We supply vehicles to builders of parcel sorting systems, who run them as fleets between infeeds and fixed chutes.
We need a driverless parcel sorting robot that carries parcels on powered cross belts on a raised deck.

1. Volume: 100 robots a year.
2. Parcels: it carries two at once, each up to 250 mm along the robot and 400 mm across, and puts each off to either side on its own. It also takes one parcel of up to 550 x 400 mm. The payload is 20 kg in all, in one place or shared.
3. The carrying surface is 615 mm above the floor, level with the infeeds and chutes.
4. Outermost size: at most 800 mm long, 600 mm wide and 750 mm high. It turns on the spot. Mass: at most 80 kg empty.
5. Travel: at least 2.2 m/s empty and 1.8 m/s laden. Parcels leave at 0.8 m/s or more.
6. Floor: dusty concrete, friction 0.35, with dips and humps of 6 mm. The position is read from floor codes under the turning centre.
7. It works three hours on a charge and docks by itself. The sites' 48 V, 20 A charger has a round nose of 48 mm on a floating mount, centred 200 mm above the floor. Its two power pins, 4.5 mm thick, lie one above the other, 21 mm apart, with four signal pins between them. The robot may arrive 25 mm off sideways and 8 mm off in height.
8. Emergency stops within reach at both ends. A category 1 stop to EN 60204-1 brings it to rest within 2 s from any speed.
9. One person can push a stopped robot away, even with its battery flat.
10. Fingers are kept out of the conveyors and their drives, and no cable shows outside.
11. Sites change the battery and the conveyor belts themselves, with hand tools.

**Design reasoning**

## What 20 kg at 615 mm asks

The mass estimate is 60 kg. The finished robot may come nearer 69 kg, so I size on 69 kg empty and 89 kg laden.

- **Parcel leaving over a belt's nose.** The nose is 239 mm from the middle, and the castor wheels can swivel in to 140 mm. The parcel tips with 196 N x 0.099 m = 19 N m. The sprung drive wheels carry 422 N, so even at 60 kg the castors keep 167 N and hold with 167 N x 0.140 m = 23 N m. With the drive wheels on humps and the castors in dips, the 12 mm of travel called for below would add 91 N to the springs and leave 11 N m. Below 67 kg the far castors then lift, so ballast must go in.
- **Laden curve at 1.0 m/s².** With the robot's centre of gravity estimated at 243 mm and the parcel's at 765 mm: 69 x 0.243 + 20 x 0.765 = 32 N m. The castors right it with 450 N x 0.160 m = 72 N m. A parcel 100 mm off centre takes 20 N m of that, and 52 N m remain. If the robot comes out at 60 kg, 38 N m remain against 30 N m.
- **Laden start at 1.0 m/s².** 89 x 1.0 = 89 N, plus about 17 N of rolling drag, makes 106 N at two wheels.

## Layout

| Choice | Taken | Alternative, and why it loses |
|---|---|---|
| Carrying surface | two belts, each 300 mm wide | One wide belt moves both parcels together |
| Belt motors | under the belts, with a toothed belt | In line with the roller, a 170 mm gearmotor at each end makes the deck about 1,060 mm long |
| Wheel suspension | upright slide | On a trailing arm of 72 mm, 53 N of drive at 85 mm height shifts the wheel load by 53 x 85 / 72 = 63 N, 30% of it |
| Deck support | one column | Corner posts would stand in the way of a hood that lifts |

Two driven wheels on the middle axis turn the robot on the spot, and four castors carry the rest. The servos lie end to end with 40 mm between their encoders. The 32 mm wide floor camera looks down through that gap, at the turning centre.

## Keeping the driven wheels on the floor

The castors are rigid, so the belts stay at 615 mm under load. Each drive unit slides 9 mm up and down on a size 20 profile rail, between rubber buffers 7 mm thick. A wheel in a dip with both front castors on a hump needs 6 + 6 / 2 = 9 mm; with 8 mm it would hang 1 mm clear of the floor. With the rear castors on a hump too, it needs 12 mm and hangs 3 mm clear, so the travel must grow to 12 mm; a laden start then needs 106 / 331 = 0.32. The spring has a rate of 3.8 N/mm and is compressed by 42 mm, which gives 161 N. With about 50 N of unit weight, a wheel bears 211 N, or 177 N at full droop.

The springs don't share the payload, so grip sets the ramps. A laden start needs 106 / 422 = 0.25, and 106 / 354 = 0.30 at full droop. At 1.2 m/s² it would need (107 + 17) / 354 = 0.35, all that the floor gives, so every start, empty or laden, is held to 1.0 m/s².

Torque is ample: 53 N x 0.085 m = 4.5 N m per wheel, against 12 N m rated and 36 N m peak from a 400 W servo and a 10:1 gearbox. At 300 rpm the 170 mm wheel runs at 2.67 m/s. The wheel's middle lies 6.5 mm outside the middle of the gearbox's outer bearing, so there is little overhang. Seven M5 screws at about 4 kN hold 7 x 4,000 x 0.15 x 0.01575 = 66 N m by friction.

## Belts, rollers and fingers

With all 20 kg on one belt and a bed friction of 0.3, the belt needs 59 N, plus 30 N to accelerate at 1.5 m/s². At a radius of 26 mm that is 2.3 N m. The 180 W motor, its 8:1 gearbox and equal pulleys give 4.2 N m. At 375 rpm the 50 mm roller moves the belt at about 1 m/s.

The nose, 239 mm from the middle, sets the belts' ramp. At 1.5 m/s² a parcel reaches 0.8 m/s in 0.8² / (2 x 1.5) = 0.213 m; at 1.0 m/s² it would need 0.320 m. That leaves 26 mm, so the controller first runs back a parcel that lies further off the middle toward its chute.

Belt tension puts 720 N on each idler bearing. The axle is weakest where its 12 mm neck begins, 5.5 mm from the tension screw: 720 x 5.5 / 170 = 23 MPa. The idler moves 16 mm inward, so that the belt's guide strips pass over the rollers.

The toothed belts run in the gap between the conveyors. Covers close the gap from above and wrap the rollers' pulleys, and guards close off the motors' pulleys from below and from the sides. The head's sides end 5 mm under the returning belts.

## Column and head

Stress doesn't size the column: 196 N at a belt's outer edge, 0.325 m out, gives 64 N m / 65 cm³ = 1 MPa in the tube. Four M8 screws on a 78 mm square, with a 60 mm cable way between them, lead to a tube of 150 x 4 mm. The head is a folded trough that holds both belt drives and a small board. A 6 mm doubler spreads the screws' grip over its 3 mm floor. Aluminium keeps the deck light.

## A hood that comes off under a deck

Injection tools don't pay at 100 a year, so the hood is vacuum formed from ABS: a skirt and a shoulder, bonded over a 12 mm lap. The skirt is formed in a hollow tool and the shoulder over a plug, so both glue faces are tool faces. The skirt needs 1.5 degrees of draft. Brackets and stays slide 2.5 mm each way to meet it. Magnets hold the lids.

## Finding the charger

The funnel's mouth is 106 x 70 mm inside. It catches the 48 mm nose up to 29 mm off sideways and 11 mm off in height. The contacts stand on a steel post, which takes the push of the charger's pins. The funnel is glued into the hood, so the hood takes the force that shifts the floating nose. The funnel ends 2 mm short of the contacts and lifts away with the hood.

## Stopping, and moving a dead robot

Either stop button acts on a two-channel safety relay. It orders the wheels' quick stop and brakes the belts at once. After 2 s it cuts the torque inputs, the holding brakes' supply and the contactor, which makes it a category 1 stop. A release switch under the nose lid feeds the brakes from a standby battery: 0.7 Ah / 0.6 A is about an hour. It also opens the stop loop, so nobody can arm the robot meanwhile.

## Pieces and processes

| Pieces | Material | Process, and what it asks |
|---|---|---|
| Floor plate, beams, pedestal | S235 | laser, fold, weld; tabs in slots locate them |
| Head, spine, guards, covers | aluminium 5052 | laser, fold; reliefs at the bends |
| Yokes, slide posts, inner rails, end plates | aluminium 6061 | milling; round inside corners |
| Wheel hub and tread | 6061, polyurethane | turned and milled; tread moulded on |
| Column | 6061 | sawn tube, turned flanges; drilled after welding |
| Roller tubes and plugs | 6061 | turned, pressed together |
| Stubs, idler axles | steel C45 | turned; axles ground |
| Slider beds | stainless 304 | laser, fold |
| Skirt, shoulder | ABS | vacuum forming, routing |
| Bezel, funnel, contact block, button panel | PA12 | powder printing; 0.4 mm of room a side at bezel and funnel |

Motors, gearboxes, drives, slides, castors, bearings, belts and the 48 V, 20 Ah pack are bought.

## Cables, assembly and service

Power, bus and stop leads rise inside the column. The wheel motors' leads have slack for the suspension. Belt motors and end covers plug in from outside the closed head. Each belt motor's lead would show under the deck, from the head's side to the back of its motor. A folded cover of 1.5 mm aluminium hides lead and plug from below and at both ends, and the motor hides them from the side. Two screws hold it under the head.

The chassis is welded first. Then come the drive units, electronics, column, hood, head, conveyors and lead covers, and last the battery and the lids. The battery lifts out through the tail lid's opening after two strap screws. A conveyor lifts off by four screws once its covers and guard are off, the lead cover among them, and its motor is unplugged. With the idler slackened and the end plate removed, the belt slides off.

## Check

| Need | Verdict |
|---|---|
| Volume | met: no process needs an injection or die-casting tool |
| Parcels, 20 kg | met: belts of 300 mm, 478 mm from nose to nose, 654 mm between end plates |
| 615 mm | met, nominal: rollers' axis 588 + radius 25 + belt 2 |
| Size | met: about 721 x 526 x 666 mm, with screws and buttons, against 800 x 600 x 750; it turns on the spot |
| 80 kg | met by estimate, 60 to 69 kg; to be weighed |
| Speeds | travel met: driven at 2.5 m/s empty, 2.0 laden; parcels leaving at 0.8 m/s met by calculation: at 1.5 m/s² they need 213 mm, and the nose is 239 mm from the middle; to be tested |
| Floor | missed for a wheel in a dip with front and rear castors on humps: 12 mm against 9 mm each way; met with only the front castors on a hump. A start needs at most 0.30 at full droop, against 0.35. The camera sits at the turning centre |
| Three hours | to be tested: 80% of 960 Wh allows 256 W on average |
| Docking | catching the nose: met by geometry, 29 and 11 mm against 25 and 8; power pins of 4.5 mm: met, with 5 mm cups 21 mm apart; docking by itself to be tested |
| Stop in 2 s | a button at each end: met; time met by calculation, 2.5 / 1.5 = 1.7 s empty; laden to be tested |
| Pushing by hand | to be tested: gearbox drag |
| Fingers | to be tested |
| No cables outside | met: the belt motors' leads, the only ones that leave the head under the deck, each have a cover |
| Service on site | met: hex keys undo the battery's two strap screws, and a conveyor's covers, four plate screws and end plate |

These weak spots stay open:

- A laden quick stop at 1.5 m/s² asks up to 134 / 354 = 0.38 at full droop, if rolling drag doesn't help, so the wheels may slip on dust. Sliding at 0.35 still stops the robot from 2.0 m/s in 1.4 s. The laden ramp must come down to 1.2 m/s²: 107 / 354 = 0.30, and 2.0 / 1.2 = 1.7 s.
- The gap cover's tongue may bend by about 1 mm under 100 N, all the room it has above the pulley's flange. It needs 3 mm sheet instead of 2 mm, which bends 0.3 mm.
- The wheel arches stand 24 mm further out than the belt noses, which widens the gap to a chute. The buyer must say whether the chutes' lips can reach over them.
- Both conveyors must come off before the hood can be replaced. I have to ask whether sites would do that themselves.

design.py (build123d, millimetres) builds the pieces and their assembly, and ends with product, the parts list, where each made piece names the folder of its shop programs. Part 1 of 5:

FILE: design.py
import functools
import math
from itertools import accumulate

from build123d import *


UP, DOWN = (Align.CENTER, Align.CENTER, Align.MIN), (Align.CENTER, Align.CENTER, Align.MAX)
SIDES = (-1, 1)
CORNERS = [(a, b) for b in SIDES for a in SIDES]
LEAD_IN, RUN_OUT = 0.5, 5  # chamfer of a seat; how far an open pocket runs past its edge

# Standard parts, by thread
PITCH = {3: 0.5, 4: 0.7, 5: 0.8, 6: 1, 8: 1.25}
CLEAR = {3: 3.4, 4: 4.5, 5: 5.5, 6: 6.6, 8: 9}
CAP_HEAD = {3: (5.5, 2.5), 4: (7, 3), 5: (8.5, 4), 6: (10, 5), 8: (13, 6)}  # ISO 4762: head, key
BUTTON_HEAD = {3: (5.7, 2), 4: (7.6, 2.5), 5: (9.5, 3), 6: (10.5, 4), 8: (14, 5)}  # ISO 7380: head, key
NUT = {4: (7, 3.2), 5: (8, 4.7), 8: (13, 6.8)}  # ISO 4032: across flats, height
WELD_NUT = {6: (11, 5, 8), 8: (14, 6.5, 10.5)}  # DIN 929: across flats, height, hole for the collar
CLINCH = {3: (4.2, 6.3, 1.5), 4: (5.4, 7.9, 2), 5: (6.4, 8.7, 2)}  # self-clinching nut: hole, body, height
SCREW_FLANGE, JAM_NUT_H = (9.4, 0.8), 4  # ISO 7380-2 M4; ISO 4035 M8
PILLAR_D, PILLAR_L = 4.2, 10  # self-clinching M3 standoff
PIN_D, PIN_L, PIN_HOLE = 5, 12, 5.1  # ISO 2338 locating pin, and the hole that it slips into
SHAFT_D, BEARING_D, BEARING_W, BEARING_RING = 12, 28, 8, 17.1  # 6001-2RS
IDLER_SHAFT, IDLER_BEARING_D, IDLER_BEARING_W, IDLER_RING = 17, 35, 10, 22.8  # 6003-2RS
TIGHT_SEAT = IDLER_BEARING_D - 0.02  # N7, for an outer ring that turns
CLIP_GROOVE, CLIP_SLOT, CLIP_T = 11.5, 1.1, 1  # DIN 471 12 x 1
KEY_W, KEY_L, KEY_SUNK, KEY_HUB = 4, 16, 2.5, 1.8  # DIN 6885 A

# Chassis
FLOOR_TOP, FLOOR_T = 30, 5
WHEEL_NOTCH, YOKE_NOTCH = (211, 80), (172, 30)  # x from, half length
TAB_W, TAB_L, TAB_X, TAB_PLAY = 20, 4, 80, 0.2  # tabs in slots locate the welded pieces
CASTOR_X, CASTOR_Y, CASTOR_D, CASTOR_W = 160, 272, 50, 37
CASTOR_H, CASTOR_TRAIL, CASTOR_PLATE, CASTOR_PLATE_T, CASTOR_HOLES, CASTOR_WELL = 70, 20, 60, 3, 48, 102
AIR_WAY = (180, 84)  # under each castor beam
FRAME_T = 4  # castor beams and pedestal
BEAM_IN, BEAM_OUT, BEAM_W, BEAM_NOSE_W, BEAM_VENT = 214, 328, 390, 180, (180, 32)
BEAM_TOP = CASTOR_H + FRAME_T
PEDESTAL_W, PEDESTAL_L, PEDESTAL_TOP, WALL_RIM = 220, 208, 240, 35
WAY_X, WAY_Z, WAY_D = 30, 145, 30  # cable ways in the pedestal's front wall
BRACKET_T, BRACKET_W, BRACKET_TAB, BRACKET_RIM, BRACKET_UP = 4, 18, 10, 6, 15
ANGLE_T, ANGLE_W, ANGLE_FOOT, ANGLE_SCREW, ANGLE_KNEE, ANGLE_RAMP = 2.5, 14, 21, 14, 9, (12, 20)  # hood brackets; length and slope of the lead-in
HOOD_ADJUST, ADJUST_SLOT = 2.5, 5  # brackets and stays slide so far in and out
STAY_L, STAY_TAB, STAY_W, STAY_HOLES = 150, 24, 20, (129, 140)
MAST_T, MAST_W, MAST_TOP, MAST_FLANGES, MAST_TAB = 3, 78, 228, (30, 15), (8, 24)  # the charging socket's post
PROP_X, PROP_Y, PROP_L, PROP_W, PROP_T, PROP_TAIL, PROP_NOTCH, PROP_LEAN = 80, 287, 160, 16, 3, 26, 6, 24

# Drive units
WHEEL_D, WHEEL_W, TRACK, HUB_D = 170, 40, 470, 146
AXLE_Z = WHEEL_D / 2
HUB_HOLE, HUB_CIRCLE, HUB_FACE_SUNK = 22, 92, 1
HUB_DISH_D, HUB_DISH = 134, 29
FLANGE_D, FLANGE_CIRCLE, FLANGE_SEAT = 40, 31.5, 3  # ISO 9409-1-31.5 as on size 64 gearboxes: seven M5 and a pin, 45 degrees apart
FLANGE_PIN_D, FLANGE_PIN_L, FLANGE_PIN_SUNK, HUB_PIN_DEPTH = PIN_D - 0.02, 10, 6, 4.5  # ISO 2338 h8: it slides into the flange's H7 hole, and the hub shuts it in
YOKE_X, YOKE_W, YOKE_BOSS, YOKE_TAIL, YOKE_TAIL_H, LUG_T, LUG_H = 196, 28, 47, 88, 30, 20, 52
YOKE_THREAD, MEMBER_THREAD, JACK_THREAD_L = 12, 12, 10  # tapped depths
YOKE_IN = YOKE_X - YOKE_W / 2
SLIDE_Y, STROKE = -72, 9  # each drive unit rises and falls on an upright slide
SLIDE_L, SLIDE_W, SLIDE_H, SLIDE_WAIST, SLIDE_PITCH, SLIDE_THREAD = 100, 20, 17.5, 14.6, 60, 10  # size 20 profile rail
CARRIAGE_L, CARRIAGE_BLOCK, CARRIAGE_W, CARRIAGE_H, CARRIAGE_GAP, CARRIAGE_HOLES, CARRIAGE_THREAD = 77.5, 50.5, 44, 30, 4.6, (36, 32), 6
SLIDE_X = YOKE_X - LUG_T / 2 - CARRIAGE_H
SLIDE_BACK, SLIDE_SEAT, SLIDE_GROOVE = 21, 3, SLIDE_W + 0.05  # the slide's post
POST_SCREWS, POST_THREAD, POST_PINS, POST_PIN_DEPTH = 15, 17, 34, 9  # in its foot
SPRING_Y, SPRING_D, SPRING_WIRE, SPRING_L, SPRING_FREE, SPRING_COILS = 72, 22, 2.5, 70, 112, 14  # 161 N; with its unit's weight a wheel bears 211 N
SEAT_D, SEAT_DEPTH, ROD_HOLE, ROD_L = 23.5, 2, 10, 200  # the rod stands 15 above the guide on its free spring
ROD_Z = FLOOR_TOP - FLOOR_T - JAM_NUT_H - 1
SPRING_Z = AXLE_Z + YOKE_TAIL_H / 2 - SEAT_DEPTH
BUFFER_D, BUFFER_BORE, BUFFER_H, POST_H, GUIDE_FLANGE, GUIDE_T = 15, 8.5, 7, 24, 25, 3
GUIDE_L = round(SPRING_L - STROKE - BUFFER_H)
GEAR_NOSE, GEAR_NOSE_L, GEAR_FLANGE, GEAR_FLANGE_T, GEAR_CIRCLE, GEAR_BACK = 64, 55, 90, 8, 78, 36
GEAR_BORE, GEAR_CAGE, GEAR_BEARING_W, GEAR_SHOULDER, GEAR_LOCK, GEAR_SEAL_W = 52, 22, 7, 48, 44, 5
GEAR_BEARINGS = (GEAR_CAGE + 0.1, GEAR_NOSE_L - GEAR_SEAL_W - GEAR_BEARING_W)
COLLAR_D, COLLAR_SLIT, COLLAR_L, COLLAR_SCREW = 35, 1.5, 16, (11, 4, -23)  # the input's clamping hub
GEAR_OUT = TRACK / 2 - WHEEL_W / 2 + HUB_DISH + FLANGE_SEAT - YOKE_IN
SERVO, SERVO_PILOT, SERVO_CIRCLE, SERVO_SHAFT, SERVO_FLANGE_T = 60, 50, 70, 14, 7  # 60 mm servo flange
SERVO_L, BRAKE_L, ENCODER_L, SERVO_PLUG = 72, 30, 24, 10

# Hood: a vacuum-formed skirt and shoulder, bonded, and three hot-bent tops that magnets hold. The nose lid lifts off for the
# breaker, the fuses and the brake release, the tail lid for the battery. The top cover slides up the column to free the
# spring rods, and a drive unit then leaves by its wheel arch. For work on the rangers the hood is raised onto two props.
# With both conveyors off and the top cover turned across under the head, it tilts off over the head; the column's wiring stays.
WALL, LIP, BOND = 3, 12, 0.18  # wall, bonding lap and glue line
GLUE_ROOM = 1.5  # the shoulder seats at the crease; behind it the lap opens to this gap, which the adhesive fills
BLEND, KNEE = 1.1, 2.2  # blends where the shoulder's ledge and the skirt's lip turn in
DRAFT, SKIRT_Z = 1.5, FLOOR_TOP  # the skirt is formed in a hollow tool, and stands on the floor plate
HEM = 12  # formed below the foot and trimmed off
TOP_Z, CROWN_FLAT, CROWN_R = 273, 130, 800
SEAM_Y, SEAM_W, SEAM_DEPTH = -148, 1.5, 1
TAIL_SEAM_Y = 105
LID_TONGUE, LID_KEEPER, LID_MAGNET, LID_ROW, COVER_ROW = (300, 26), (12, 20), (20, 3), 3, 10
HOOD_ROWS = [  # one quarter, from the nose to the side: foot x, y; height of the crease; edge of the top x, y
    (0, 355, 143, 0, 284),
    (60, 354, 146, 44, 280),
    (120, 351, 155, 86, 268),
    (165, 347, 164, 116, 253),
    (190, 341, 172, 132, 243),
    (205, 325, 188, 145, 232),
    (214, 301, 206, 158, 219),
    (229, 250, 233, 182, 188),
    (238, 195, 244, 200, 150),
    (240, 140, 247, 210, 110),
    (240, 70, 247, 214, 55),
    (240, 0, 247, 215, 0),
]
SIDE_X = HOOD_ROWS[-1][0]
ARCH_R, FENDER_OUT, FENDER_R, FENDER_SLOPE, FENDER_EDGE = 97, 23, 105, 32, 7
FENDER_COVE, FENDER_TOE, FENDER_RUN_OUT = 6, 1, 12  # where the arch blends into the side: radius, height and slope
SLOT_W, SLOT_H, SLOT_Z, SLOT_PITCH, SLOT_RIM = 30, 58, 94, 100, 1.5
SLOT_XS = [(k - 1.5) * SLOT_PITCH for k in range(4)]
HOOD_SCREW_Z, NOSE_SCREW_X, SIDE_SCREW_YS, STAY_Y, STAY_Z, HOOD_HOLE = 45, 104, (143, 177), 86, 200, 6.5
GRILLE_D, GRILLE_COLUMNS, GRILLE_ROWS = 3.5, 12, 6
GRILLE_CORNERS = [(108, 197), (168, 212), (122, 232), (180, 245)]  # x, z of the ends of the lowest and the highest row
PANEL_L, PANEL_W, PANEL_R, PANEL_RIM, BUTTON_PITCH, BUTTON_D = 104, 20, 5, 3, 32, 12
LAMP_Y, LAMP_W, LAMP_L, LAMP_CORNER = -216, 134, 72, 18
BEZEL_W, BEZEL_H, BEZEL_R, BEZEL_Y, BEZEL_EDGE = 134, 98, 12, 357, 5
BEZEL_BLEND = [(-0.6, 6), (0.6, 3), (2, 1.7), (4, 1.1), (4, BOND), (-0.6, BOND)]  # out from its side, ahead of the shoulder
PRINT_ROOM = 0.4  # on each side of the sintered bezel and funnel; the adhesive fills it
BEZEL_WINDOW = (BEZEL_W + 2 * PRINT_ROOM, BEZEL_H + 2 * PRINT_ROOM, BEZEL_R + PRINT_ROOM)  # under the bezel's cove
PORT_W, PORT_H, PORT_R, PORT_Z = 113, 77, 7, 200
PORT_DEPTH, PORT_LEDGE = 7, 1.5  # the rebate in which the funnel's brim seats
FUNNEL_DEPTH, FUNNEL_FLOOR, FUNNEL_SCREWS = 68, 50, 26
CONTACT_D, CONTACT_H, CONTACT_CUP, CONTACT_PITCH, PILOT_GRID, PILOT_D = 11, 6, 5, 21, (13, 5), 2
CONTACT_L, CONTACT_THREAD, CONTACT_SHANK, CONTACT_NECK, CONTACT_FLATS, CONTACT_SINK, FUNNEL_THROAT = 35, 14, 7.5, 3, 8, 1.5, 10
CONTACT_BLOCK, SLEEVE_D, SLEEVE_L, PILOT_WAY = 64, 14, 6, (24, 14)
WASHER_T, THIN_NUT_H, LOCK_WASHER_T = 1, 2.5, 1.2  # M5: ISO 7089, ISO 4035, DIN 127
TERMINAL_T, TERMINAL_W, TERMINAL_L, TERMINAL_TUBE = 1.7, 9.5, 23, 5.5  # ring terminal for 6 mm2

# Column and head
COLUMN_D, COLUMN_GAP = 150, 3
COLUMN_WALL, COLUMN_WAY = 4, 60
SPIGOT_D = COLUMN_D - 2 * COLUMN_WALL - 0.4
FOOT_D, FOOT_T, FOOT_SPIGOT, FOOT_CIRCLE = 190, 8, 3, 174  # the screws' heads stand clear of the tube's weld
CAP_T, CAP_SPIGOT, CAP_HOLES, DOWEL_D, DOWEL_X = 4, 8, 78, 6, 55
HEAD_W, HEAD_Z, HEAD_FLAT, HEAD_RISE, HEAD_END_H, HEAD_SIDE_H = 164, 495, 226, 22, 50.5, 61  # the sides end square, 5 under the belts, and draw no finger in
HEAD_T, DOUBLER, DOUBLER_T = 3, (148, 136), 6
COLUMN_L = HEAD_Z - CAP_T - PEDESTAL_TOP - FOOT_T
HEAD_SCREW_Z, HEAD_SCREW_YS = 542, [-120, *(e * y for e in SIDES for y in (205, 235, 316))]  # on the right side; none behind the motor
SPINE_TOP, SPINE_H, SPINE_PLAY, SPINE_LEG_Y, SPINE_LEG_W, SPINE_SCREW_XS = 556, 24, 0.8, 218, 12, (-64, 64)
HEAD_INSIDE = HEAD_W - 2 * HEAD_T
SPINE_W = HEAD_INSIDE - SPINE_PLAY
LEAD_HOLE, LEAD_BORE, MOTOR_PLUG, MOTOR_PLUG_AT = 16, 10, (14, 16, 18), 60  # the belt motor's lead leaves the head and plugs in behind the motor
LEAD_COVER_X, LEAD_COVER_Y, LEAD_WALL_X, LEAD_COVER_SCREWS = (60, 112), (84, 182), (83, 104), [(68, 110), (68, 156)]  # its end walls stand between head and motor
END_SOCKET_Y, END_SOCKET_D, END_SOCKET_H, END_SOCKET_TAIL = 345.5, 12, 9, 10  # under each end cover

# Conveyor: y counts from the column toward its end of the deck, heights from the rollers' axes
ROLLER_X, ROLLER_Z, ROLLER_D = 212, 588, 50
BELT_W, BELT_Y, BELT_T = 300, 175, 2
STRIP_W, STRIP_H, STRIP_IN = 6, 4, 25  # guide strips
PLATE_T, RAIL_Y, RAIL_L, RAIL_H, RAIL_R = 10, 13, 466, 44, 8
RAIL_FACE = RAIL_Y + PLATE_T
SPAN = 2 * (BELT_Y - RAIL_FACE)
END_Y = RAIL_FACE + SPAN
RAIL_FOOT_W, INSIDE_R, SHAFT_WAY = 156, 4.5, 23
SOLE_T, FOOT_WINDOW, KEY_WAY, PLATE_PIN_DEPTH = 6, (14, 20), 6, 9  # a plate's screws lie in windows and are driven from above
SLACKEN, TAKE_UP = 16, 5  # the idler's travel: in, until the guide strips pass over the rollers, and out
AXLE_SLOT, NOTCH_DEPTH, NOTCH_H = 12.2, 5.5, 18
ROLLER_L, ROLLER_WALL, END_L, END_SPIGOT, TUBE_SEAT = SPAN - 2, 3, 32, 26, 44.5  # long spigots keep the plugs from working out of the tube
TUBE_PRESS, STUB_PRESS, JOURNAL_D = 0.1, 0.045, SHAFT_D + 0.01  # interference in tube and plug; k6 under a ring that turns
GROOVE_W, GROOVE_D, IDLER_BORE, SPIGOT_BORE = 8, 41, 33, 31
GROOVE_AT = (ROLLER_L - BELT_W) / 2 + STRIP_IN
STUB_D, STUB_L, STUB_COLLAR, OUTPUT_D, SPACER_D, SPACER_L, SHAFT_TIP = 14, 31, 17, 15, 16, 3.5, 1.4
IDLER_SPACER_D, SPACER_PLAY = 22, 0.5
END_RECESS, WAVE_H, WAVE_T, END_FLOAT = (30, 1.5), 1.4, 0.3, 0.8  # the drive roller's tail bearing floats on a wave washer, the idler on its axle
ROLLER_GAP = (SPAN - ROLLER_L) / 2
MEMBER, MEMBER_X, MEMBER_LIP = 20, 100, 1.8  # 20 x 20 profile with slot 5
BED_T, BED_L, BED_W, BED_TOP_W, BED_SCREWS = 1.2, 338, 298, 242, 280
BED_H = ROLLER_D / 2 - MEMBER / 2 - 0.1
TOOTH_PITCH, TEETH, TOOTHED_TEETH, TOOTHED_W = 5, 24, 63, 15  # HTD 315-5M-15
PULLEY_D, PULLEY_FLANGE, PULLEY_FLANGE_T, PULLEY_L = 37.05, 42, 1.5, 20
PULLEY_AT = BEARING_W + SPACER_L
SHAFT_L = PULLEY_AT + PULLEY_L + CLIP_SLOT + SHAFT_TIP
CENTRES = (TOOTHED_TEETH - TEETH) * TOOTH_PITCH / 2
MOTOR_DROP = 62
MOTOR_X = ROLLER_X - math.sqrt(CENTRES**2 - MOTOR_DROP**2)
MOTOR, MOTOR_PILOT, MOTOR_HOLES = 57, 38.1, 47.14  # NEMA 23
REDUCER, REDUCER_L, MOTOR_FLANGE_L, MOTOR_L, MOTOR_CAP_L = 60, 62, 12, 82, 14
MOTOR_SLIDE = (-1, 4)  # toward the roller
MOUNT_IN, MOUNT_OUT, MOUNT_DROP = 105, 186, 99
GUARD_T, GUARD_NOSE, GUARD_STEP, GUARD_SIDE_H, GUARD_SCREW_XS, GUARD_SCREW_DROP, GUARD_POST = 1.5, 219, 46, 36, (118, 179), 94, 25
LOBE_W, LOBE_DROP = 23, 31.5  # the rail shields the toothed belt beside the jack block
GAP_T, GAP_W, GAP_TONGUE, GAP_WRAP = 2, 45, 23, 135  # the two covers between the belts
GAP_NOSE_X, GAP_JOINT, GAP_SCREW_XS, GAP_THREAD = ROLLER_X + 2, 1, (40, 170), 6
GAP_FOOT_X, GAP_FOOT_DROP, GAP_FOOT_RIM, GAP_FOOT_HOLE = MOUNT_OUT + GUARD_T, 70, 8, 4  # the tongue's end is screwed to the pulley guard
JACK_T, JACK_W, JACK_H, JACK_DROP, JACK_Y, JACK_L, JACK_SCREWS = 8, 25, 44, 54, 31, 35, 30
JACK_SINK = (7.5, 4)
COVER_L, COVER_TOP, COVER_BOTTOM, COVER_T, COVER_POST = 470, 54, -24, 1.5, 20
COVER_TAB, COVER_TAB_ROOT, COVER_TAB_DROP = 166, 196, 42
COVER_DEPTH = PLATE_T + COVER_POST + COVER_T
DECK_END = END_Y + COVER_DEPTH
COVER_SCREWS = [(94 * k, 43) for k in range(-2, 3)] + [(s * 188, -13) for s in SIDES] + [(s * 51, -27) for s in SIDES]
END_TOP = COVER_TOP - COVER_T - 0.5
STOP_X, STOP_Y, STOP_D, STOP_COLLAR, STOP_COLLAR_H, STOP_HEAD, STOP_RISE, STOP_TRAVEL = 141, 344, 16, 20, 8, 28, 24, 4
STOP_POCKET, EYE_POCKET, EYE_POCKET_DEPTH = (30, 40, 4), (17, 35.5), 8
EYE_W, EYE_H, EYE_L, EYE_UP, EYE_HOLES, EYE_SCREW_Y = 15, 31, 22, 33, 25.4, 334
BEAM_X, BEAM_UP, BEAM_WINDOW = 224, 38, (9, 15)

# Electrics
PACK_L, PACK_W, PACK_H, PACK_Y = 280, 100, 188, 160  # it lifts out through the tail lid's opening
THIN_T, PACK_LIP, PACK_PLAY, STRAP_W, STRAP_SPAN, STRAP_FOOT = 1.5, 20, 0.5, 30, PACK_L + 12, 24
PAD_T, PAD_X, PAD_SQUEEZE, PACK_SOCKET, PACK_GRIP = 4, 120, 0.3, (36, 24, 8), (110, 70, 32)
STRAP_Y = PACK_Y + 20  # off centre, it lands on the sockets of a pack that is the wrong way round
PACK_Z = FLOOR_TOP + THIN_T
STRAP_H = 2 * THIN_T + PACK_H + (1 - PAD_SQUEEZE) * PAD_T
STRAP_SCREW_X = STRAP_SPAN / 2 + STRAP_FOOT - 10
TRAY_T, TRAY_W, TRAY_BACK, TRAY_FRONT = 3, 248, -108, -272
TRAY_TOP = BEAM_TOP + TRAY_T
TRAY_SCREWS = [(s * 117, y) for s in SIDES for y in (-230, -246)]
SPEAKER_ARM, SPEAKER_ARM_IN = [(TRAY_W / 2, 140), (160, 165), (160, 213)], 100  # x, z
SPEAKER, SPEAKER_X, SPEAKER_Z, SPEAKER_CUT, SPEAKER_HOLES = 40, 135, 189, 37, 33
RANGER_RAIL_T, RANGER_RAIL_SCREWS, RANGER, RANGER_HOLES = 3, (50, 48), (18, 40, 10), 32
CAMERA, CAMERA_TOP, CAMERA_HOLES, CAMERA_FOOT_HOLES, CAMERA_SCREW_Z, CAMERA_WINDOW = (32, 56, 36), 122, 28, 18, 103, 76
EAR, EAR_T = 9, 3  # mounting ears of the bought modules
WING_W, WING_L, WING_Y = 380, 112, -178  # the tray is wider between the castor beam and the pedestal
DIN_W, DIN_H, DIN_HAT, DIN_T, DIN_L, DIN_PITCH, DIN_SLOT = 35, 7.5, 27, 1, 60, 25, (15, 5.2)  # top hat rail EN 60715
RELAY, RELAY_FRONT, RELAY_STEP, RELAY_AT, END_CLAMP = (45, 99, 115), 62, 95, (150, -176), (5.2, 48.5, 35)
MODULES = {  # size between the ears, across and high; place on the tray
    "breaker": ((38, 28, 46), (-106, -146)),
    "contactor": ((38, 38, 44), (-62, -146)),
    "fuse block": ((38, 32, 30), (-22, -146)),
    "standby battery": ((46, 76, 36), (34, -147)),
    "release switch": ((48, 48, 55), (-150, -180)),
    "radio": ((38, 44, 18), (96, -146)),
}
WHEEL_DRIVE, WHEEL_DRIVE_Z, BELT_DRIVE, BELT_DRIVE_Y = (140, 62, 32), 198, (90, 56, 26), 100
RESISTOR, RESISTOR_AT = (40, 28, 16), (78, 129)
SOCKET_UP, SOCKET_DEPTH, PLUG_H, BEND = 15, 3, 7, 3.5  # drives' sockets, boards' plugs, leads' bends in diameters
LEAD_Z = HEAD_Z + HEAD_T + SOCKET_UP
BOARD, BOARD_T, BOARD_EDGE, BOARD_X, BOARD_Y = (104, 80), 1.6, 4.5, 55, -220
DECK_BOARD, DECK_BOARD_AT = (84, 56), (-12, 182)
BOARD_Z, DECK_BOARD_Z = BEAM_TOP + PILLAR_L, HEAD_Z + PILLAR_L
POWER_PLUGS = {"supply": (-34, 33), "wheel drive": (-19, 33), "contactor": (-7, 33), "deck": (5, 33), "safety relay": (22, 33), "standby": (35, 33), "controller": (45, 0)}
CONTROL_PLUGS = {
    "supply": (-46, 0), "safety relay": (-36, 34), "wheel drive": (-21, 34), "deck": (-6, 34), "camera": (11, 34), "radio": (30, 34), "rear rangers": (46, 14), "speakers": (46, -14),
    "buttons": (-33, -34), "lamp": (-16, -34), "charger": (1, -34), "front rangers": (25, -34),
}
DECK_PLUGS = {"supply": (-24, -22), "bus": (-8, -22), "front drive": (8, -22), "rear drive": (24, -22), "front end": (-30, 0), "rear end": (0, 22)}


# Features that several pieces share


def place(point, way=(0, 0, 1), x=None):
    """A place whose z points that way."""
    return Location(Plane(origin=point, x_dir=x, z_dir=way))


def grid(dx, dy, x=0, y=0):
    return [(x + a * dx / 2, y + b * dy / 2) for a, b in CORNERS]


def circle(d, count, start=0):
    return [(d / 2 * math.cos(a), d / 2 * math.sin(a)) for a in (math.radians(start + 360 * k / count) for k in range(count))]


def mirrored(half):
    """An outline from its right half."""
    return [*half, *((-x, y) for x, y in reversed(half))]


def holes(plane, spots, d, depth):
    """Cuts round holes from a plane, against its normal."""
    with BuildSketch(plane) as pattern:
        with Locations(*spots):
            Circle(d / 2)
    extrude(pattern.sketch, amount=-depth, mode=Mode.SUBTRACT)


def turned(profile):
    """Half the section of a round piece, from (diameter, z) points."""
    with BuildSketch(Plane.XZ) as section:
        Polygon(*[(d / 2, z) for d, z in profile], align=None)
    return section.sketch


def tap_drill_depth(d, depth):
    return depth + 3 * PITCH[d]


@functools.cache
def blind_thread(d, depth):
    """The room of a blind tapped hole under z = 0, with its drill's point."""
    core, deep = d - PITCH[d], tap_drill_depth(d, depth)
    with BuildPart() as room:
        revolve(turned([(0, 0), (d, 0), (d, -depth), (core, -depth), (core, -deep), (0, -deep - 0.3 * core)]), Axis.Z)
    return room.part


@functools.cache
def pin_seat(depth, d=PIN_D):
    """The room of a blind hole for a locating pin under z = 0, with its drill's point."""
    with BuildPart() as room:
        revolve(turned([(0, 0), (d, 0), (d, -depth), (0, -depth - 0.3 * d)]), Axis.Z)
    return room.part


def bent(plane, middle, t):
    """The section of a sheet along a middle line, bent with an inside radius of its thickness."""
    with BuildSketch(plane) as section:
        with BuildLine():
            FilletPolyline(*middle, radius=1.5 * t)
        trace(line_width=t)
    return section.sketch


def flange(corner, out, width, height, t):
    """Folds a flange up from a sheet that lies on z = 0; corner is the middle of its outer edge."""
    plane = Plane(corner, out, Vector(out).cross(Vector(0, 0, 1)))
    extrude(bent(plane, [(-3 * t, t / 2), (-t / 2, t / 2), (-t / 2, height)], t), amount=width / 2, both=True)


# Standard parts


def hexagon(z, across):
    with BuildSketch(Plane.XY.offset(z)) as outline:
        RegularPolygon(across / 2, 6, major_radius=False)
    return outline.sketch


@functools.cache
def make_cap_screw(d, length):
    head, key = CAP_HEAD[d]
    with BuildPart() as screw:
        revolve(turned([(0, -length), (0.8 * d, -length), (d, 0.1 * d - length), (d, 0), (head, 0), (head, 0.9 * d), (0.9 * head, d), (0, d)]), Axis.Z)
        extrude(hexagon(d, key), amount=-0.55 * d, mode=Mode.SUBTRACT)
    return screw.part


@functools.cache
def make_button_screw(d, length):
    head, key = BUTTON_HEAD[d]
    with BuildPart() as screw:
        with BuildSketch(Plane.XZ):
            with BuildLine():
                side = Polyline((0.2 * head, 0.55 * d), (0, 0.55 * d), (0, -length), (0.4 * d, -length), (d / 2, 0.1 * d - length), (d / 2, 0), (head / 2, 0), (head / 2, 0.08 * d))
                RadiusArc(side @ 0, side @ 1, 0.6 * head)
            make_face()
        revolve(axis=Axis.Z)
        extrude(hexagon(0.55 * d, key), amount=-0.33 * d, mode=Mode.SUBTRACT)
    return screw.part


@functools.cache
def make_flanged_screw():
    with BuildPart() as screw:
        add(make_button_screw(4, 8))
        Cylinder(SCREW_FLANGE[0] / 2, SCREW_FLANGE[1], align=UP)
    return screw.part


@functools.cache
def make_jack_screw():
    with BuildPart() as screw:  # ISO 4017 M4
        extrude(hexagon(0, NUT[4][0]), amount=2.8)
        Cylinder(2, JACK_L, align=DOWN)
        chamfer(screw.edges().group_by(Axis.Z)[0], 0.4)
    return screw.part


@functools.cache
def make_nut(d, across, height):
    with BuildPart() as nut:
        extrude(hexagon(0, across), amount=height)
        Hole(d / 2)
    return nut.part


@functools.cache
def make_weld_nut(d):
    across, height, hole = WELD_NUT[d]
    with BuildPart() as nut:
        extrude(hexagon(0, across), amount=height)
        Cylinder(hole / 2 - 0.05, 0.8, align=DOWN)
        Hole(d / 2)
    return nut.part


@functools.cache
def make_lock_nut():
    across, height = NUT[8]
    with BuildPart() as nut:
        extrude(hexagon(0, across), amount=height)
        with Locations((0, 0, height)):
            Cone(6.1, 5.2, 2.4, align=UP)
        Hole(4)
    return nut.part


@functools.cache
def make_ring(outside, bore, height):
    """Bearing rings, seals, dowels and pins; a bore of 0 leaves it solid."""
    with BuildPart() as ring:
        revolve(turned([(bore, 0), (outside, 0), (outside, height), (bore, height)]), Axis.Z)
    return ring.part


@functools.cache
def make_spring_rod():
    with BuildPart() as rod:
        Cylinder(4, ROD_L, align=DOWN)
        chamfer(rod.edges().filter_by(GeomType.CIRCLE), LEAD_IN)
    return rod.part


@functools.cache
def make_clinch_nut(d):
    hole, body, height = CLINCH[d]
    with BuildPart() as nut:
        revolve(turned([(d, -0.9), (hole, -0.9), (hole, 0), (body, 0), (body, height), (d, height)]), Axis.Z)
    return nut.part


@functools.cache
def make_thumb_screw():
    with BuildPart() as screw:  # DIN 464 M4 x 8; its knurl is left off
        revolve(turned([(0, -8), (3.2, -8), (4, -7.6), (4, 0), (8, 0), (8, 6), (16, 6), (16, 9.5), (0, 9.5)]), Axis.Z)
    return screw.part


@functools.cache
def make_standoff(d, length):
    with BuildPart() as standoff:
        extrude(hexagon(0, CAP_HEAD[d][0]), amount=length)
        Cylinder(d / 2, 2 * d, align=DOWN)
        holes(Plane.XY.offset(length), [(0, 0)], d, 2 * d)
    return standoff.part


@functools.cache
def make_circlip():
    inner, back, lug, gap, wide = CLIP_GROOVE / 2, 1.8, 3.3, 3.3, 3.4
    with BuildPart() as clip:
        with BuildSketch():
            with Locations((0, 0.2 * back)):
                Circle(inner + 0.8 * back)
            with Locations(*[(s * (gap + wide) / 2, -0.6 * inner) for s in SIDES]):
                Rectangle(wide, inner + lug, align=(Align.CENTER, Align.MAX))
            Circle(inner + lug, mode=Mode.INTERSECT)
            Circle(inner, mode=Mode.SUBTRACT)
            Rectangle(gap, inner + 2 * lug, align=(Align.CENTER, Align.MAX), mode=Mode.SUBTRACT)
            with Locations(*[(s * (gap + wide) / 2, -6.5) for s in SIDES]):
                Circle(0.85, mode=Mode.SUBTRACT)
        extrude(amount=CLIP_T)
    return clip.part


def key_outline():
    """The key's seat on the floor of a pulley shaft's keyway."""
    with BuildSketch(Plane.YZ.offset(SHAFT_D / 2 - KEY_SUNK)) as outline:
        with Locations((0, PULLEY_AT + PULLEY_L / 2)):
            SlotOverall(KEY_L, KEY_W, rotation=90)
    return outline.sketch


@functools.cache
def make_key():
    with BuildPart() as key:
        with BuildSketch():
            SlotOverall(KEY_L, KEY_W)
        extrude(amount=KEY_W)
    return key.part


@functools.cache
def make_wave_washer():
    rise = (WAVE_H - WAVE_T) / 2
    rims = [Edge.make_spline([(x, y, rise + rise * math.cos(3 * math.atan2(y, x))) for x, y in circle(d, 36)], periodic=True) for d in (SHAFT_WAY, BEARING_D - 0.4)]
    with BuildPart() as washer:  # 3.4 high when free
        extrude(Face.make_surface_from_curves(*rims), amount=WAVE_T, dir=(0, 0, 1))
    return washer.part


@functools.cache
def make_grommet(hole, bore, panel):
    """A push-in grommet: its tapered lip snaps behind the panel."""
    with BuildPart() as grommet:
        revolve(turned([(bore, 2), (hole + 4, 2), (hole + 4, 0), (hole, 0), (hole, -panel), (hole + 3, -panel), (hole, -panel - 2), (bore, -panel - 2)]), Axis.Z)
    return grommet.part


# Hood


def crown(y):
    """Height of the top cover's upper face."""
    return TOP_Z - CROWN_R + math.sqrt(CROWN_R**2 - max(abs(y) - CROWN_FLAT, 0) ** 2)


def all_round(quarter):
    """The points of one quarter, mirrored into a ring that runs anticlockwise from the nose."""
    half = [Vector(x, -y, z) for x, y, z in quarter] + [Vector(x, y, z) for x, y, z in quarter[-2::-1]]
    return half + [Vector(-p.X, p.Y, p.Z) for p in half[-2:0:-1]]


FOOT = all_round([(x, y, FLOOR_TOP) for x, y, *_ in HOOD_ROWS])
RIM = all_round([(x, y, crown(y) - WALL - BOND) for *_, x, y in HOOD_ROWS])
RUN = [0, *accumulate((b - a).length / 400 for a, b in zip(FOOT, FOOT[1:] + FOOT[:1]))]  # along the foot, in lengths of 400


def rates(points):
    """How fast a ring of points moves on at each, along the foot."""
    steps = [b - a for a, b in zip(RUN, RUN[1:])]
    chords = [(b - a) / step for a, b, step in zip(points, [*points[1:], points[0]], steps)]
    return [(chords[k - 1] * steps[k] + chords[k] * steps[k - 1]) / (steps[k - 1] + steps[k]) for k in range(len(points))]


def tangents(points):
    return [rate.normalized() for rate in rates(points)]


def under(point, first, second, a, b):
    """The point that lies a under one face and b under the other, beside the crease where they meet."""
    c = first.dot(second)
    return point - first * ((a - b * c) / (1 - c * c)) - second * ((b - a * c) / (1 - c * c))


@functools.cache
def hood_sections():
    """The corners of the skirt's and the shoulder's wall section at each row."""
    up, lean = Vector(0, 0, 1), math.tan(math.radians(DRAFT))
    outs = [t.cross(up) for t in tangents(FOOT)]
    rises = [p.Z - FLOOR_TOP for p in all_round([row[:3] for row in HOOD_ROWS])]
    creases = [p + (up - out * lean) * rise for p, out, rise in zip(FOOT, outs, rises)]
    skirt, shoulder = [], []
    for foot, out, crease, along, rim, around in zip(FOOT, outs, creases, rates(creases), RIM, rates(RIM)):
        side, slope = (out + up * lean).normalized(), rim - crease
        share = LIP / slope.cross(along.normalized()).length
        low, lip, high = ((along + (around - along) * k).cross(slope).normalized() for k in (0, share, 1))
        top = Vector(0, crown(rim.Y - 0.5) - crown(rim.Y + 0.5), 1).normalized()
        seam, inner = under(crease, side, low, 0, WALL), under(rim, high, top, WALL, WALL)
        knee = [under(crease, side, low, WALL, 2 * WALL + BOND) + way.normalized() * KNEE for way in (foot - crease, slope)]
        bevel = [under(point, face, (side + low).normalized(), -WALL, -WALL) for point, face in zip(knee, (side, low))]
        lap = crease + slope * share - lip * (WALL + GLUE_ROOM)
        ledge = rim + top.cross(around).normalized() * LIP
        ledge = Vector(ledge.X, ledge.Y, crown(ledge.Y) - WALL - BOND)
        hem = foot - (up - out * lean) * HEM
        skirt.append([hem, *bevel, lap, lap - up * (WALL / lip.Z), *knee[::-1], hem - out * WALL])
        shoulder.append([seam + up * (WALL / low.Z), rim + around.cross(high).normalized() * BLEND, rim + (ledge - rim).normalized() * BLEND, ledge, ledge - up * WALL, inner, seam])
    return [list(zip(*corners)) for corners in (skirt, shoulder)]


def hoop(points):
    """A smooth line round the hood, in six lengths: four corners and two sides."""
    count, ways = len(points), rates(points)
    joints = [k + turn for turn in (0, count // 2) for k in (0, 9, count // 2 - 9)]
    spans = [range(a, b + 1) for a, b in zip(joints, joints[1:] + [joints[0] + count])]
    return [Edge.make_spline([points[k % count] for k in span], [ways[k % count] for k in (span[0], span[-1])], parameters=[RUN[k % count] + RUN[-1] * (k // count) for k in span], scale=False) for span in spans]


def lofted(lines, ring=False):
    """The solid ruled from hoop to hoop: a wall that closes on itself, or a body with flat ends."""
    hoops = [hoop(points) for points in lines]
    bands = [Face.make_surface_from_curves(a, b) for low, high in zip(hoops, hoops[1:] + hoops[:ring]) for a, b in zip(low, high)]
    return Solid(Shell(bands + ([] if ring else [Face(Wire(hoops[0])), Face(Wire(hoops[-1]))])))


def side_plane(depth=0.0):
    """The skirt's flat right side at the axle, depth under its outer face: z outward, y up."""
    lean = math.tan(math.radians(DRAFT))
    return Plane((SIDE_X - (AXLE_Z - FLOOR_TOP) * lean, 0, AXLE_Z), (0, 1, 0), (1, 0, lean)).offset(-depth)


def fender(depth, down, inside=ARCH_R / 2):
    """The right wheel arch's bulge, depth under its outer face: a half round on two legs that spread by the draft."""
    slope, root, face = math.radians(FENDER_SLOPE), -3 * WALL, FENDER_OUT - depth
    radius = lambda out: FENDER_R + (FENDER_OUT - out) * math.tan(slope) - depth / math.cos(slope)
    side, ease = Plane(side_plane().location * Rot(0, 0, DRAFT)), math.radians(FENDER_RUN_OUT)
    knee = FENDER_TOE - depth * (math.cos(slope) - math.sin(ease)) / math.cos(slope + ease)
    reach = radius(knee) + WALL / math.tan(ease)
    with BuildPart() as bulge:
        with BuildSketch(Plane(side.origin, side.z_dir, side.y_dir)) as section:
            Polygon((root, inside), (face, inside), (face, radius(face)), (knee, radius(knee)), (knee - WALL, reach), (root, reach), align=None)
            fillet(section.vertices().group_by(Axis.X)[-2], FENDER_COVE + depth)
            fillet(section.vertices().group_by(Axis.X)[-1].sort_by(Axis.Y)[-1], FENDER_EDGE - depth)
        revolve(axis=Axis(side.origin, side.z_dir), revolution_arc=180 - 2 * DRAFT)
        for end in bulge.faces().filter_by(GeomType.PLANE).sort_by(Axis.Z)[:2]:
            extrude(end, amount=AXLE_Z)
        split(bisect_by=Plane.XY.offset(FLOOR_TOP - down))
    return bulge.part


NOSE_SCREWS = [(s * NOSE_SCREW_X, HOOD_SCREW_Z) for s in SIDES]
SIDE_SCREWS = [(e * y, HOOD_SCREW_Z) for e in SIDES for y in SIDE_SCREW_YS]
STAY_SCREWS = [(e * STAY_Y, STAY_Z) for e in SIDES]


def panel_relief():
    """The notch in the skirt's lip behind the button panel, from above."""
    with BuildSketch() as outline:
        with Locations((panel_plane().origin.X + 10, 0)):
            RectangleRounded(31, PANEL_L + 20, 9)
    return outline.sketch


@functools.cache
def make_skirt():
    bulge, hollow = fender(0, HEM / 2).split(side_plane(WALL / 2)), fender(WALL, HEM + 2)
    with BuildPart() as skirt:
        add(hood_wall(0))
        for turn in (0, 180):
            add(bulge, rotation=(0, 0, turn))
            add(hollow, rotation=(0, 0, turn), mode=Mode.SUBTRACT)
        split(bisect_by=Plane.XY.offset(SKIRT_Z))
        with BuildSketch(Plane.YZ):  # wheel arches and side screws
            SlotCenterToCenter(2 * AXLE_Z, 2 * ARCH_R, rotation=90)
            with Locations(*SIDE_SCREWS, *STAY_SCREWS):
                Circle(HOOD_HOLE / 2)
        extrude(amount=SIDE_X + 2 * FENDER_OUT, both=True, mode=Mode.SUBTRACT)
        with BuildSketch(Plane.XZ):  # ranger slots and end screws
            with Locations(*[(x, SLOT_Z) for x in SLOT_XS]):
                SlotOverall(SLOT_H, SLOT_W, rotation=90)
            with Locations(*NOSE_SCREWS):
                Circle(HOOD_HOLE / 2)
        extrude(amount=BEZEL_Y + 5, both=True, mode=Mode.SUBTRACT)
        for plane in slot_planes():
            loft([slot_rim(plane, grown) for grown in (-LEAD_IN, 2 * SLOT_RIM)], mode=Mode.SUBTRACT)
        extrude(panel_relief(), amount=TOP_Z, mode=Mode.SUBTRACT)
    return skirt.part


def panel_plane():
    """The middle of the left shoulder, where the buttons sit: x along the robot, z outward."""
    k = 3 * len(FOOT) // 4
    crease, rim = (line[k] for line in hood_sections()[1][:2])
    return Plane((crease + rim) / 2, (0, -1, 0), Vector(0, -1, 0).cross(rim - crease))


@functools.cache
def hood_wall(which):
    """The uncut skirt (0) or shoulder (1)."""
    return lofted(hood_sections()[which], ring=True)


def pierce(wall, start, way):
    """Point and normal on the inner, then the outer face, where a line from inside the hood passes a wall."""
    ahead = lambda hit: (hit[0] - Vector(start)).dot(Vector(way))
    return sorted((hit for hit in wall.find_intersection_points(Axis(start, way)) if ahead(hit) > 0), key=ahead)


@functools.cache
def slot_planes():
    """The skirt's outer face at each ranger slot: z outward, y up."""
    hits = [pierce(hood_wall(0), (x, 0, SLOT_Z), (0, e, 0)) for e in SIDES for x in SLOT_XS]
    return [Plane((a + b) / 2 + n * (WALL / 2), (-n.Y, n.X, 0), n) for (a, _), (b, n) in hits]


def slot_rim(plane, grown):
    """The outline of a slot's 45 degree bevel, where it is so much larger all round than the slot."""
    (x, y, z), width, height = plane.z_dir, SLOT_W + 2 * grown, SLOT_H + 2 * grown
    facing = Vector(x * SLOT_W / width, y, z * SLOT_H / height)
    with BuildSketch(Plane(plane.origin + (0, math.copysign(1, y) * (grown - SLOT_RIM), 0), (-facing.Y, facing.X, 0), facing)) as rim:
        SlotOverall(height, width, rotation=90)
    return rim.sketch


@functools.cache
def hood_fixings():
    """The places of the brackets and of the stays, x outward, at their screws on the skirt's inner face."""
    inside = lambda start, way: pierce(hood_wall(0), start, way)[0]
    low = [inside((x, 0, z), (0, e, 0)) for e in SIDES for x, z in NOSE_SCREWS] + [inside((0, y, z), (s, 0, 0)) for s in SIDES for y, z in SIDE_SCREWS]
    high = [(p, Vector(n.X, 0, n.Z)) for p, n in (inside((0, y, z), (s, 0, 0)) for s in SIDES for y, z in STAY_SCREWS)]
    return [place((p.X, p.Y, HOOD_SCREW_Z), x=(-n.X, -n.Y, 0)) for p, n in low], [place(p, Vector(0, p.Y, 0).cross(n), -n) for p, n in high]


def seam_plane(side):
    """The shoulder's outer face where the lid's seam runs down it: x along the seam, z outward."""
    low, high = (pierce(hood_wall(1), (side * (SIDE_X - inward), SEAM_Y, 0), (0, 0, 1))[-1][0] for inward in (12, 32))
    return Plane((low + high) / 2, high - low, Vector(0, side, 0).cross(high - low))


@functools.cache
def grille(side):
    """The plane of one grille, z outward, and its holes in that plane."""
    a, b, c, d = (pierce(hood_wall(1), (side * x, 0, z), (0, -1, 0))[-1][0] for x, z in GRILLE_CORNERS)
    plane = Plane((a + b + c + d) / 4, (d - a) - (c - b), (d - a).cross(c - b) * side)
    rows = [(a + (c - a) * (j / (GRILLE_ROWS - 1)), b + (d - b) * (j / (GRILLE_ROWS - 1))) for j in range(GRILLE_ROWS)]
    spots = [plane.to_local_coords(first + (last - first) * (i / (GRILLE_COLUMNS - 1))) for first, last in rows for i in range(GRILLE_COLUMNS)]
    return plane, [(p.X, p.Y) for p in spots]


@functools.cache
def make_shoulder():
    with BuildPart() as shoulder:
        add(hood_wall(1))
        with BuildSketch(panel_plane()):
            RectangleRounded(PANEL_L, PANEL_W, PANEL_R)
        extrude(amount=WALL + 2, both=True, mode=Mode.SUBTRACT)
        with BuildSketch(Plane.XZ):  # window for the bezel
            with Locations((0, PORT_Z)):
                RectangleRounded(*BEZEL_WINDOW)
        extrude(amount=BEZEL_Y + 5, mode=Mode.SUBTRACT)
        for plane, spots in map(grille, SIDES):
            with BuildSketch(plane):
                with Locations(*spots):
                    Circle(GRILLE_D / 2)
            extrude(amount=10, both=True, mode=Mode.SUBTRACT)
        with BuildSketch(*map(seam_plane, SIDES)):  # the seam is a groove here
            Rectangle(50, SEAM_W)
        extrude(amount=SEAM_DEPTH, both=True, mode=Mode.SUBTRACT)
    return shoulder.part

def crown_slab(top, bottom, reach=310):
    """A layer that follows the top cover's crown, from top to bottom under its upper face."""
    a = math.degrees(math.asin((reach - CROWN_FLAT) / CROWN_R))
    with BuildPart() as slab:
        with BuildSketch(Plane.YZ):
            with BuildLine():
                arcs = [[CenterArc((s * CROWN_FLAT, TOP_Z - CROWN_R), CROWN_R - depth, 90, -s * a) for s in SIDES] for depth in (top, bottom)]
                for k in (0, 1):
                    Line(arcs[k][0] @ 0, arcs[k][1] @ 0)
                    Line(arcs[0][k] @ 1, arcs[1][k] @ 1)
            make_face()
        extrude(amount=SIDE_X, both=True)
    return slab.part


def lamp_outline(inset):
    with BuildSketch() as outline:
        with Locations((0, LAMP_Y)):
            Rectangle(LAMP_W - 2 * inset, LAMP_L - 2 * inset)
        chamfer(outline.vertices(), LAMP_CORNER - 0.6 * inset)
        fillet(outline.vertices(), 6)
    return outline.sketch


def top_sheet(front, rear):
    """The hood's top between two seams."""
    with BuildPart() as sheet:
        with BuildSketch():
            add(Face(Wire(hoop([Vector(p.X, p.Y) for p in RIM]))))
            Circle(COLUMN_D / 2 + COLUMN_GAP, mode=Mode.SUBTRACT)
            add(lamp_outline(0), mode=Mode.SUBTRACT)
            with Locations((0, (front + rear) / 2)):
                Rectangle(2 * SIDE_X, rear - front - SEAM_W, mode=Mode.INTERSECT)
        extrude(amount=TOP_Z + 5)
        add(crown_slab(0, WALL), mode=Mode.INTERSECT)
    return sheet.part


@functools.cache
def make_top_cover():
    """Lies on the shoulder's ledge, on four magnets."""
    return top_sheet(SEAM_Y, TAIL_SEAM_Y)


@functools.cache
def make_nose_lid():
    """Lies on the shoulder's ledge: its tongue tucks under the top cover, and two magnets hold its front down."""
    return top_sheet(-BEZEL_Y, SEAM_Y)


@functools.cache
def make_tail_lid():
    """The battery's hatch, held like the nose lid."""
    return top_sheet(TAIL_SEAM_Y, BEZEL_Y)


def under_crown(y):
    """The plane that touches the underside of the hood's top, z up."""
    spoke = Vector(0, y - max(-CROWN_FLAT, min(y, CROWN_FLAT)), crown(y) - TOP_Z + CROWN_R).normalized()
    return Plane(Vector(0, y, crown(y)) - spoke * WALL, (1, 0, 0), spoke)


def pad(size, corner, t):
    """A flat piece with round corners."""
    with BuildPart() as plate:
        with BuildSketch():
            RectangleRounded(*size, corner)
        extrude(amount=t)
    return plate.part


@functools.cache
def make_lid_tongue():
    return pad(LID_TONGUE, 8, WALL)


@functools.cache
def make_lid_keeper():
    return pad(LID_KEEPER, 2, WALL)


LAMP_Z = round(crown(LAMP_Y - LAMP_L / 2)) - 7  # the lens's flat underside


@functools.cache
def make_lamp_lens():
    with BuildPart() as groove:
        extrude(lamp_outline(5), amount=TOP_Z + 5)
        extrude(lamp_outline(13), amount=TOP_Z + 5, mode=Mode.SUBTRACT)
        add(crown_slab(-5, 2), mode=Mode.INTERSECT)
    with BuildPart() as lens:
        extrude(lamp_outline(-3), amount=TOP_Z + 5)  # bonding rim under the nose lid
        add(crown_slab(WALL + BOND, 30), mode=Mode.INTERSECT)
        extrude(lamp_outline(0.3), amount=TOP_Z + 5)
        add(crown_slab(-1, 25), mode=Mode.INTERSECT)
        add(groove.part, mode=Mode.SUBTRACT)
        split(bisect_by=Plane.XY.offset(LAMP_Z))
    return lens.part


@functools.cache
def make_lamp():
    with BuildPart() as lamp:
        with BuildSketch():
            RectangleRounded(90, 24, 3)
        extrude(amount=-6)
    return lamp.part


def bezel_blend():
    """The cove in which the bezel's sides run out onto the shoulder."""
    with BuildSketch() as outline:
        RectangleRounded(BEZEL_W, BEZEL_H, BEZEL_R)
    side, count = outline.sketch.wire(), 64
    spots = [(side @ (k / count), (side % (k / count)).cross(Vector(0, 0, 1))) for k in range(count)]
    depth = functools.cache(lambda x, y: -pierce(hood_wall(1), (x, 0, PORT_Z + y), (0, -1, 0))[-1][0].Y - BEZEL_Y)
    rings = [Edge.make_spline([(p.X, p.Y, depth(p.X, p.Y) + ahead) for p in (at + way * out for at, way in spots)], periodic=True, parameters=list(range(count + 1))) for out, ahead in BEZEL_BLEND]
    return Solid(Shell([Face.make_surface_from_curves(a, b) for a, b in zip(rings, rings[1:] + rings[:1])]))


@functools.cache
def make_bezel():
    """The frame round the charging funnel; its face lies on z = 0, its back follows the shoulder's slope."""
    crease, rim = (Vector(0, line[0].Z - PORT_Z, -line[0].Y - BEZEL_Y) for line in hood_sections()[1][:2])
    slope, lip_top = Plane(crease, (1, 0, 0), Vector(1, 0, 0).cross(rim - crease)), hood_sections()[0][3][1].Z
    with BuildPart() as lip:  # room for the skirt's lip
        with Locations((0, lip_top + WALL - PORT_Z - BEZEL_H / 2)):
            Box(BEZEL_W, BEZEL_H, BEZEL_H)
        split(bisect_by=slope.offset(LEAD_IN - WALL), keep=Keep.BOTTOM)
    with BuildPart() as bezel:
        with BuildSketch():
            RectangleRounded(BEZEL_W - BOND, BEZEL_H - BOND, BEZEL_R)
        extrude(amount=-BEZEL_H)
        fillet(bezel.edges().group_by(Axis.Z)[-1], BEZEL_EDGE)
        add(bezel_blend())
        with BuildSketch(Plane.XY.offset(-3 * WALL)):
            RectangleRounded(BEZEL_W - 2 * WALL, BEZEL_H - 2 * WALL, BEZEL_R - WALL)
        extrude(amount=-BEZEL_H, mode=Mode.SUBTRACT)
        with BuildSketch():
            RectangleRounded(PORT_W, PORT_H, PORT_R)
        extrude(amount=-PORT_DEPTH, mode=Mode.SUBTRACT)
        with BuildSketch():
            RectangleRounded(PORT_W - 2 * PORT_LEDGE, PORT_H - 2 * PORT_LEDGE, PORT_R - PORT_LEDGE)
        extrude(amount=-BEZEL_H, mode=Mode.SUBTRACT)
        split(bisect_by=slope.offset(-4 * WALL))
        add(lip.part, mode=Mode.SUBTRACT)
    return bezel.part


FUNNEL_L = BEZEL_Y - 1 + TRAY_FRONT
FUNNEL_BASE = FUNNEL_L - FUNNEL_DEPTH
CONTACTS = [(0, s * CONTACT_PITCH / 2) for s in SIDES]


@functools.cache
def make_funnel():
    """Guides the charger's plug. It ends short of the contacts, so that it lifts with the hood; the post's face lies on z = 0."""
    width, height = PORT_W - 2 * PRINT_ROOM, PORT_H - 2 * PRINT_ROOM
    brim, throat = BEZEL_Y + TRAY_FRONT - PORT_DEPTH + BOND, FUNNEL_BASE + CONTACT_H + 2 + FUNNEL_THROAT
    with BuildPart() as funnel:
        with BuildSketch(Plane.XY.offset(brim)):
            RectangleRounded(width, height, PORT_R)
        extrude(amount=FUNNEL_L - brim)
        for wall, inset, mouth, mode in ((0, PORT_LEDGE, brim, Mode.ADD), (WALL, WALL, FUNNEL_L, Mode.SUBTRACT)):
            floor = FUNNEL_FLOOR + 2 * (WALL - wall)
            with BuildSketch(Plane.XY.offset(throat)) as neck:
                RectangleRounded(floor, floor, floor / 2 - 2)
            with BuildSketch(Plane.XY.offset(mouth)):
                RectangleRounded(width - 2 * inset, height - 2 * inset, PORT_R - inset)
            loft(mode=mode)
            extrude(neck.sketch, amount=-FUNNEL_THROAT, mode=mode)
    return funnel.part


@functools.cache
def make_contact_block():
    """Insulates the charging contacts: its sleeves pass through the post, and its pockets hold the contacts' flats."""
    face = Plane.XY.offset(FUNNEL_BASE)
    with BuildPart() as block:
        with BuildSketch():
            RectangleRounded(CONTACT_BLOCK, CONTACT_BLOCK, FUNNEL_FLOOR / 2)
        extrude(amount=FUNNEL_BASE)
        with Locations(*CONTACTS):
            Cylinder(SLEEVE_D / 2, SLEEVE_L, align=DOWN)
        chamfer(block.edges().group_by(Axis.Z)[0], LEAD_IN)
        with BuildSketch(face):
            with Locations(*CONTACTS):
                Circle(CONTACT_D / 2 + 0.15)
            Rectangle(CONTACT_FLATS + 0.3, CONTACT_BLOCK, mode=Mode.INTERSECT)
        extrude(amount=-CONTACT_NECK, mode=Mode.SUBTRACT)
        holes(face, CONTACTS, CONTACT_SHANK + 0.4, 1 - CONTACT_STEP)
        for spots, d in ((CONTACTS, CLEAR[5]), (grid(*PILOT_GRID), PILOT_D + 0.2), (grid(FUNNEL_SCREWS, FUNNEL_SCREWS), CLEAR[3])):
            holes(face, spots, d, FUNNEL_BASE + SLEEVE_L)
    return block.part


CONTACT_STEP = CONTACT_THREAD + 2 - CONTACT_L
CONTACT_PROFILE = [
    (4, -CONTACT_L), (5, LEAD_IN - CONTACT_L), (5, CONTACT_STEP), (CONTACT_SHANK, CONTACT_STEP), (CONTACT_SHANK, -CONTACT_NECK),
    (CONTACT_D, -CONTACT_NECK), (CONTACT_D, CONTACT_H - 1), (CONTACT_D - 2, CONTACT_H),
]


@functools.cache
def make_contact():
    cup = [(CONTACT_CUP + 2 * CONTACT_SINK, CONTACT_H), (CONTACT_CUP, CONTACT_H - CONTACT_SINK), (CONTACT_CUP, 1), (0, 1 - 0.3 * CONTACT_CUP)]
    with BuildPart() as contact:
        revolve(turned([(0, -CONTACT_L), *CONTACT_PROFILE, *cup]), Axis.Z)
        with GridLocations(CONTACT_FLATS + CONTACT_D, 0, 2, 1):  # flats against turning
            Box(CONTACT_D, CONTACT_D, CONTACT_NECK, align=DOWN, mode=Mode.SUBTRACT)
    return contact.part


@functools.cache
def make_ring_terminal():
    end = TERMINAL_L - TERMINAL_W / 2
    with BuildPart() as terminal:
        with BuildSketch():
            Circle(TERMINAL_W / 2)
            Rectangle(end - 7, TERMINAL_TUBE - 1, align=(Align.MIN, Align.CENTER))
            Circle(2.65, mode=Mode.SUBTRACT)
        extrude(amount=TERMINAL_T)
        with BuildSketch(Plane.YZ.offset(end)):  # the barrel, crimped on its lead
            with Locations((0, TERMINAL_TUBE / 2 - 0.2)):
                Circle(TERMINAL_TUBE / 2)
        extrude(amount=-8)
    return terminal.part


@functools.cache
def make_pilot_contact():
    tail = -FUNNEL_BASE - 4
    with BuildPart() as pin:
        revolve(turned([(0, tail), (PILOT_D, tail), (PILOT_D, 0), (3.4, 0), (3.4, 0.8), (PILOT_D, 0.8), (PILOT_D, 4), (0, 4)]), Axis.Z)
    return pin.part


@functools.cache
def make_slot_window():
    with BuildPart() as window:
        with BuildSketch():
            SlotOverall(SLOT_H - 0.4, SLOT_W - 0.5, rotation=90)
        extrude(amount=WALL)
    return window.part


BUTTONS = [(k * BUTTON_PITCH, 0) for k in (-1, 0, 1)]
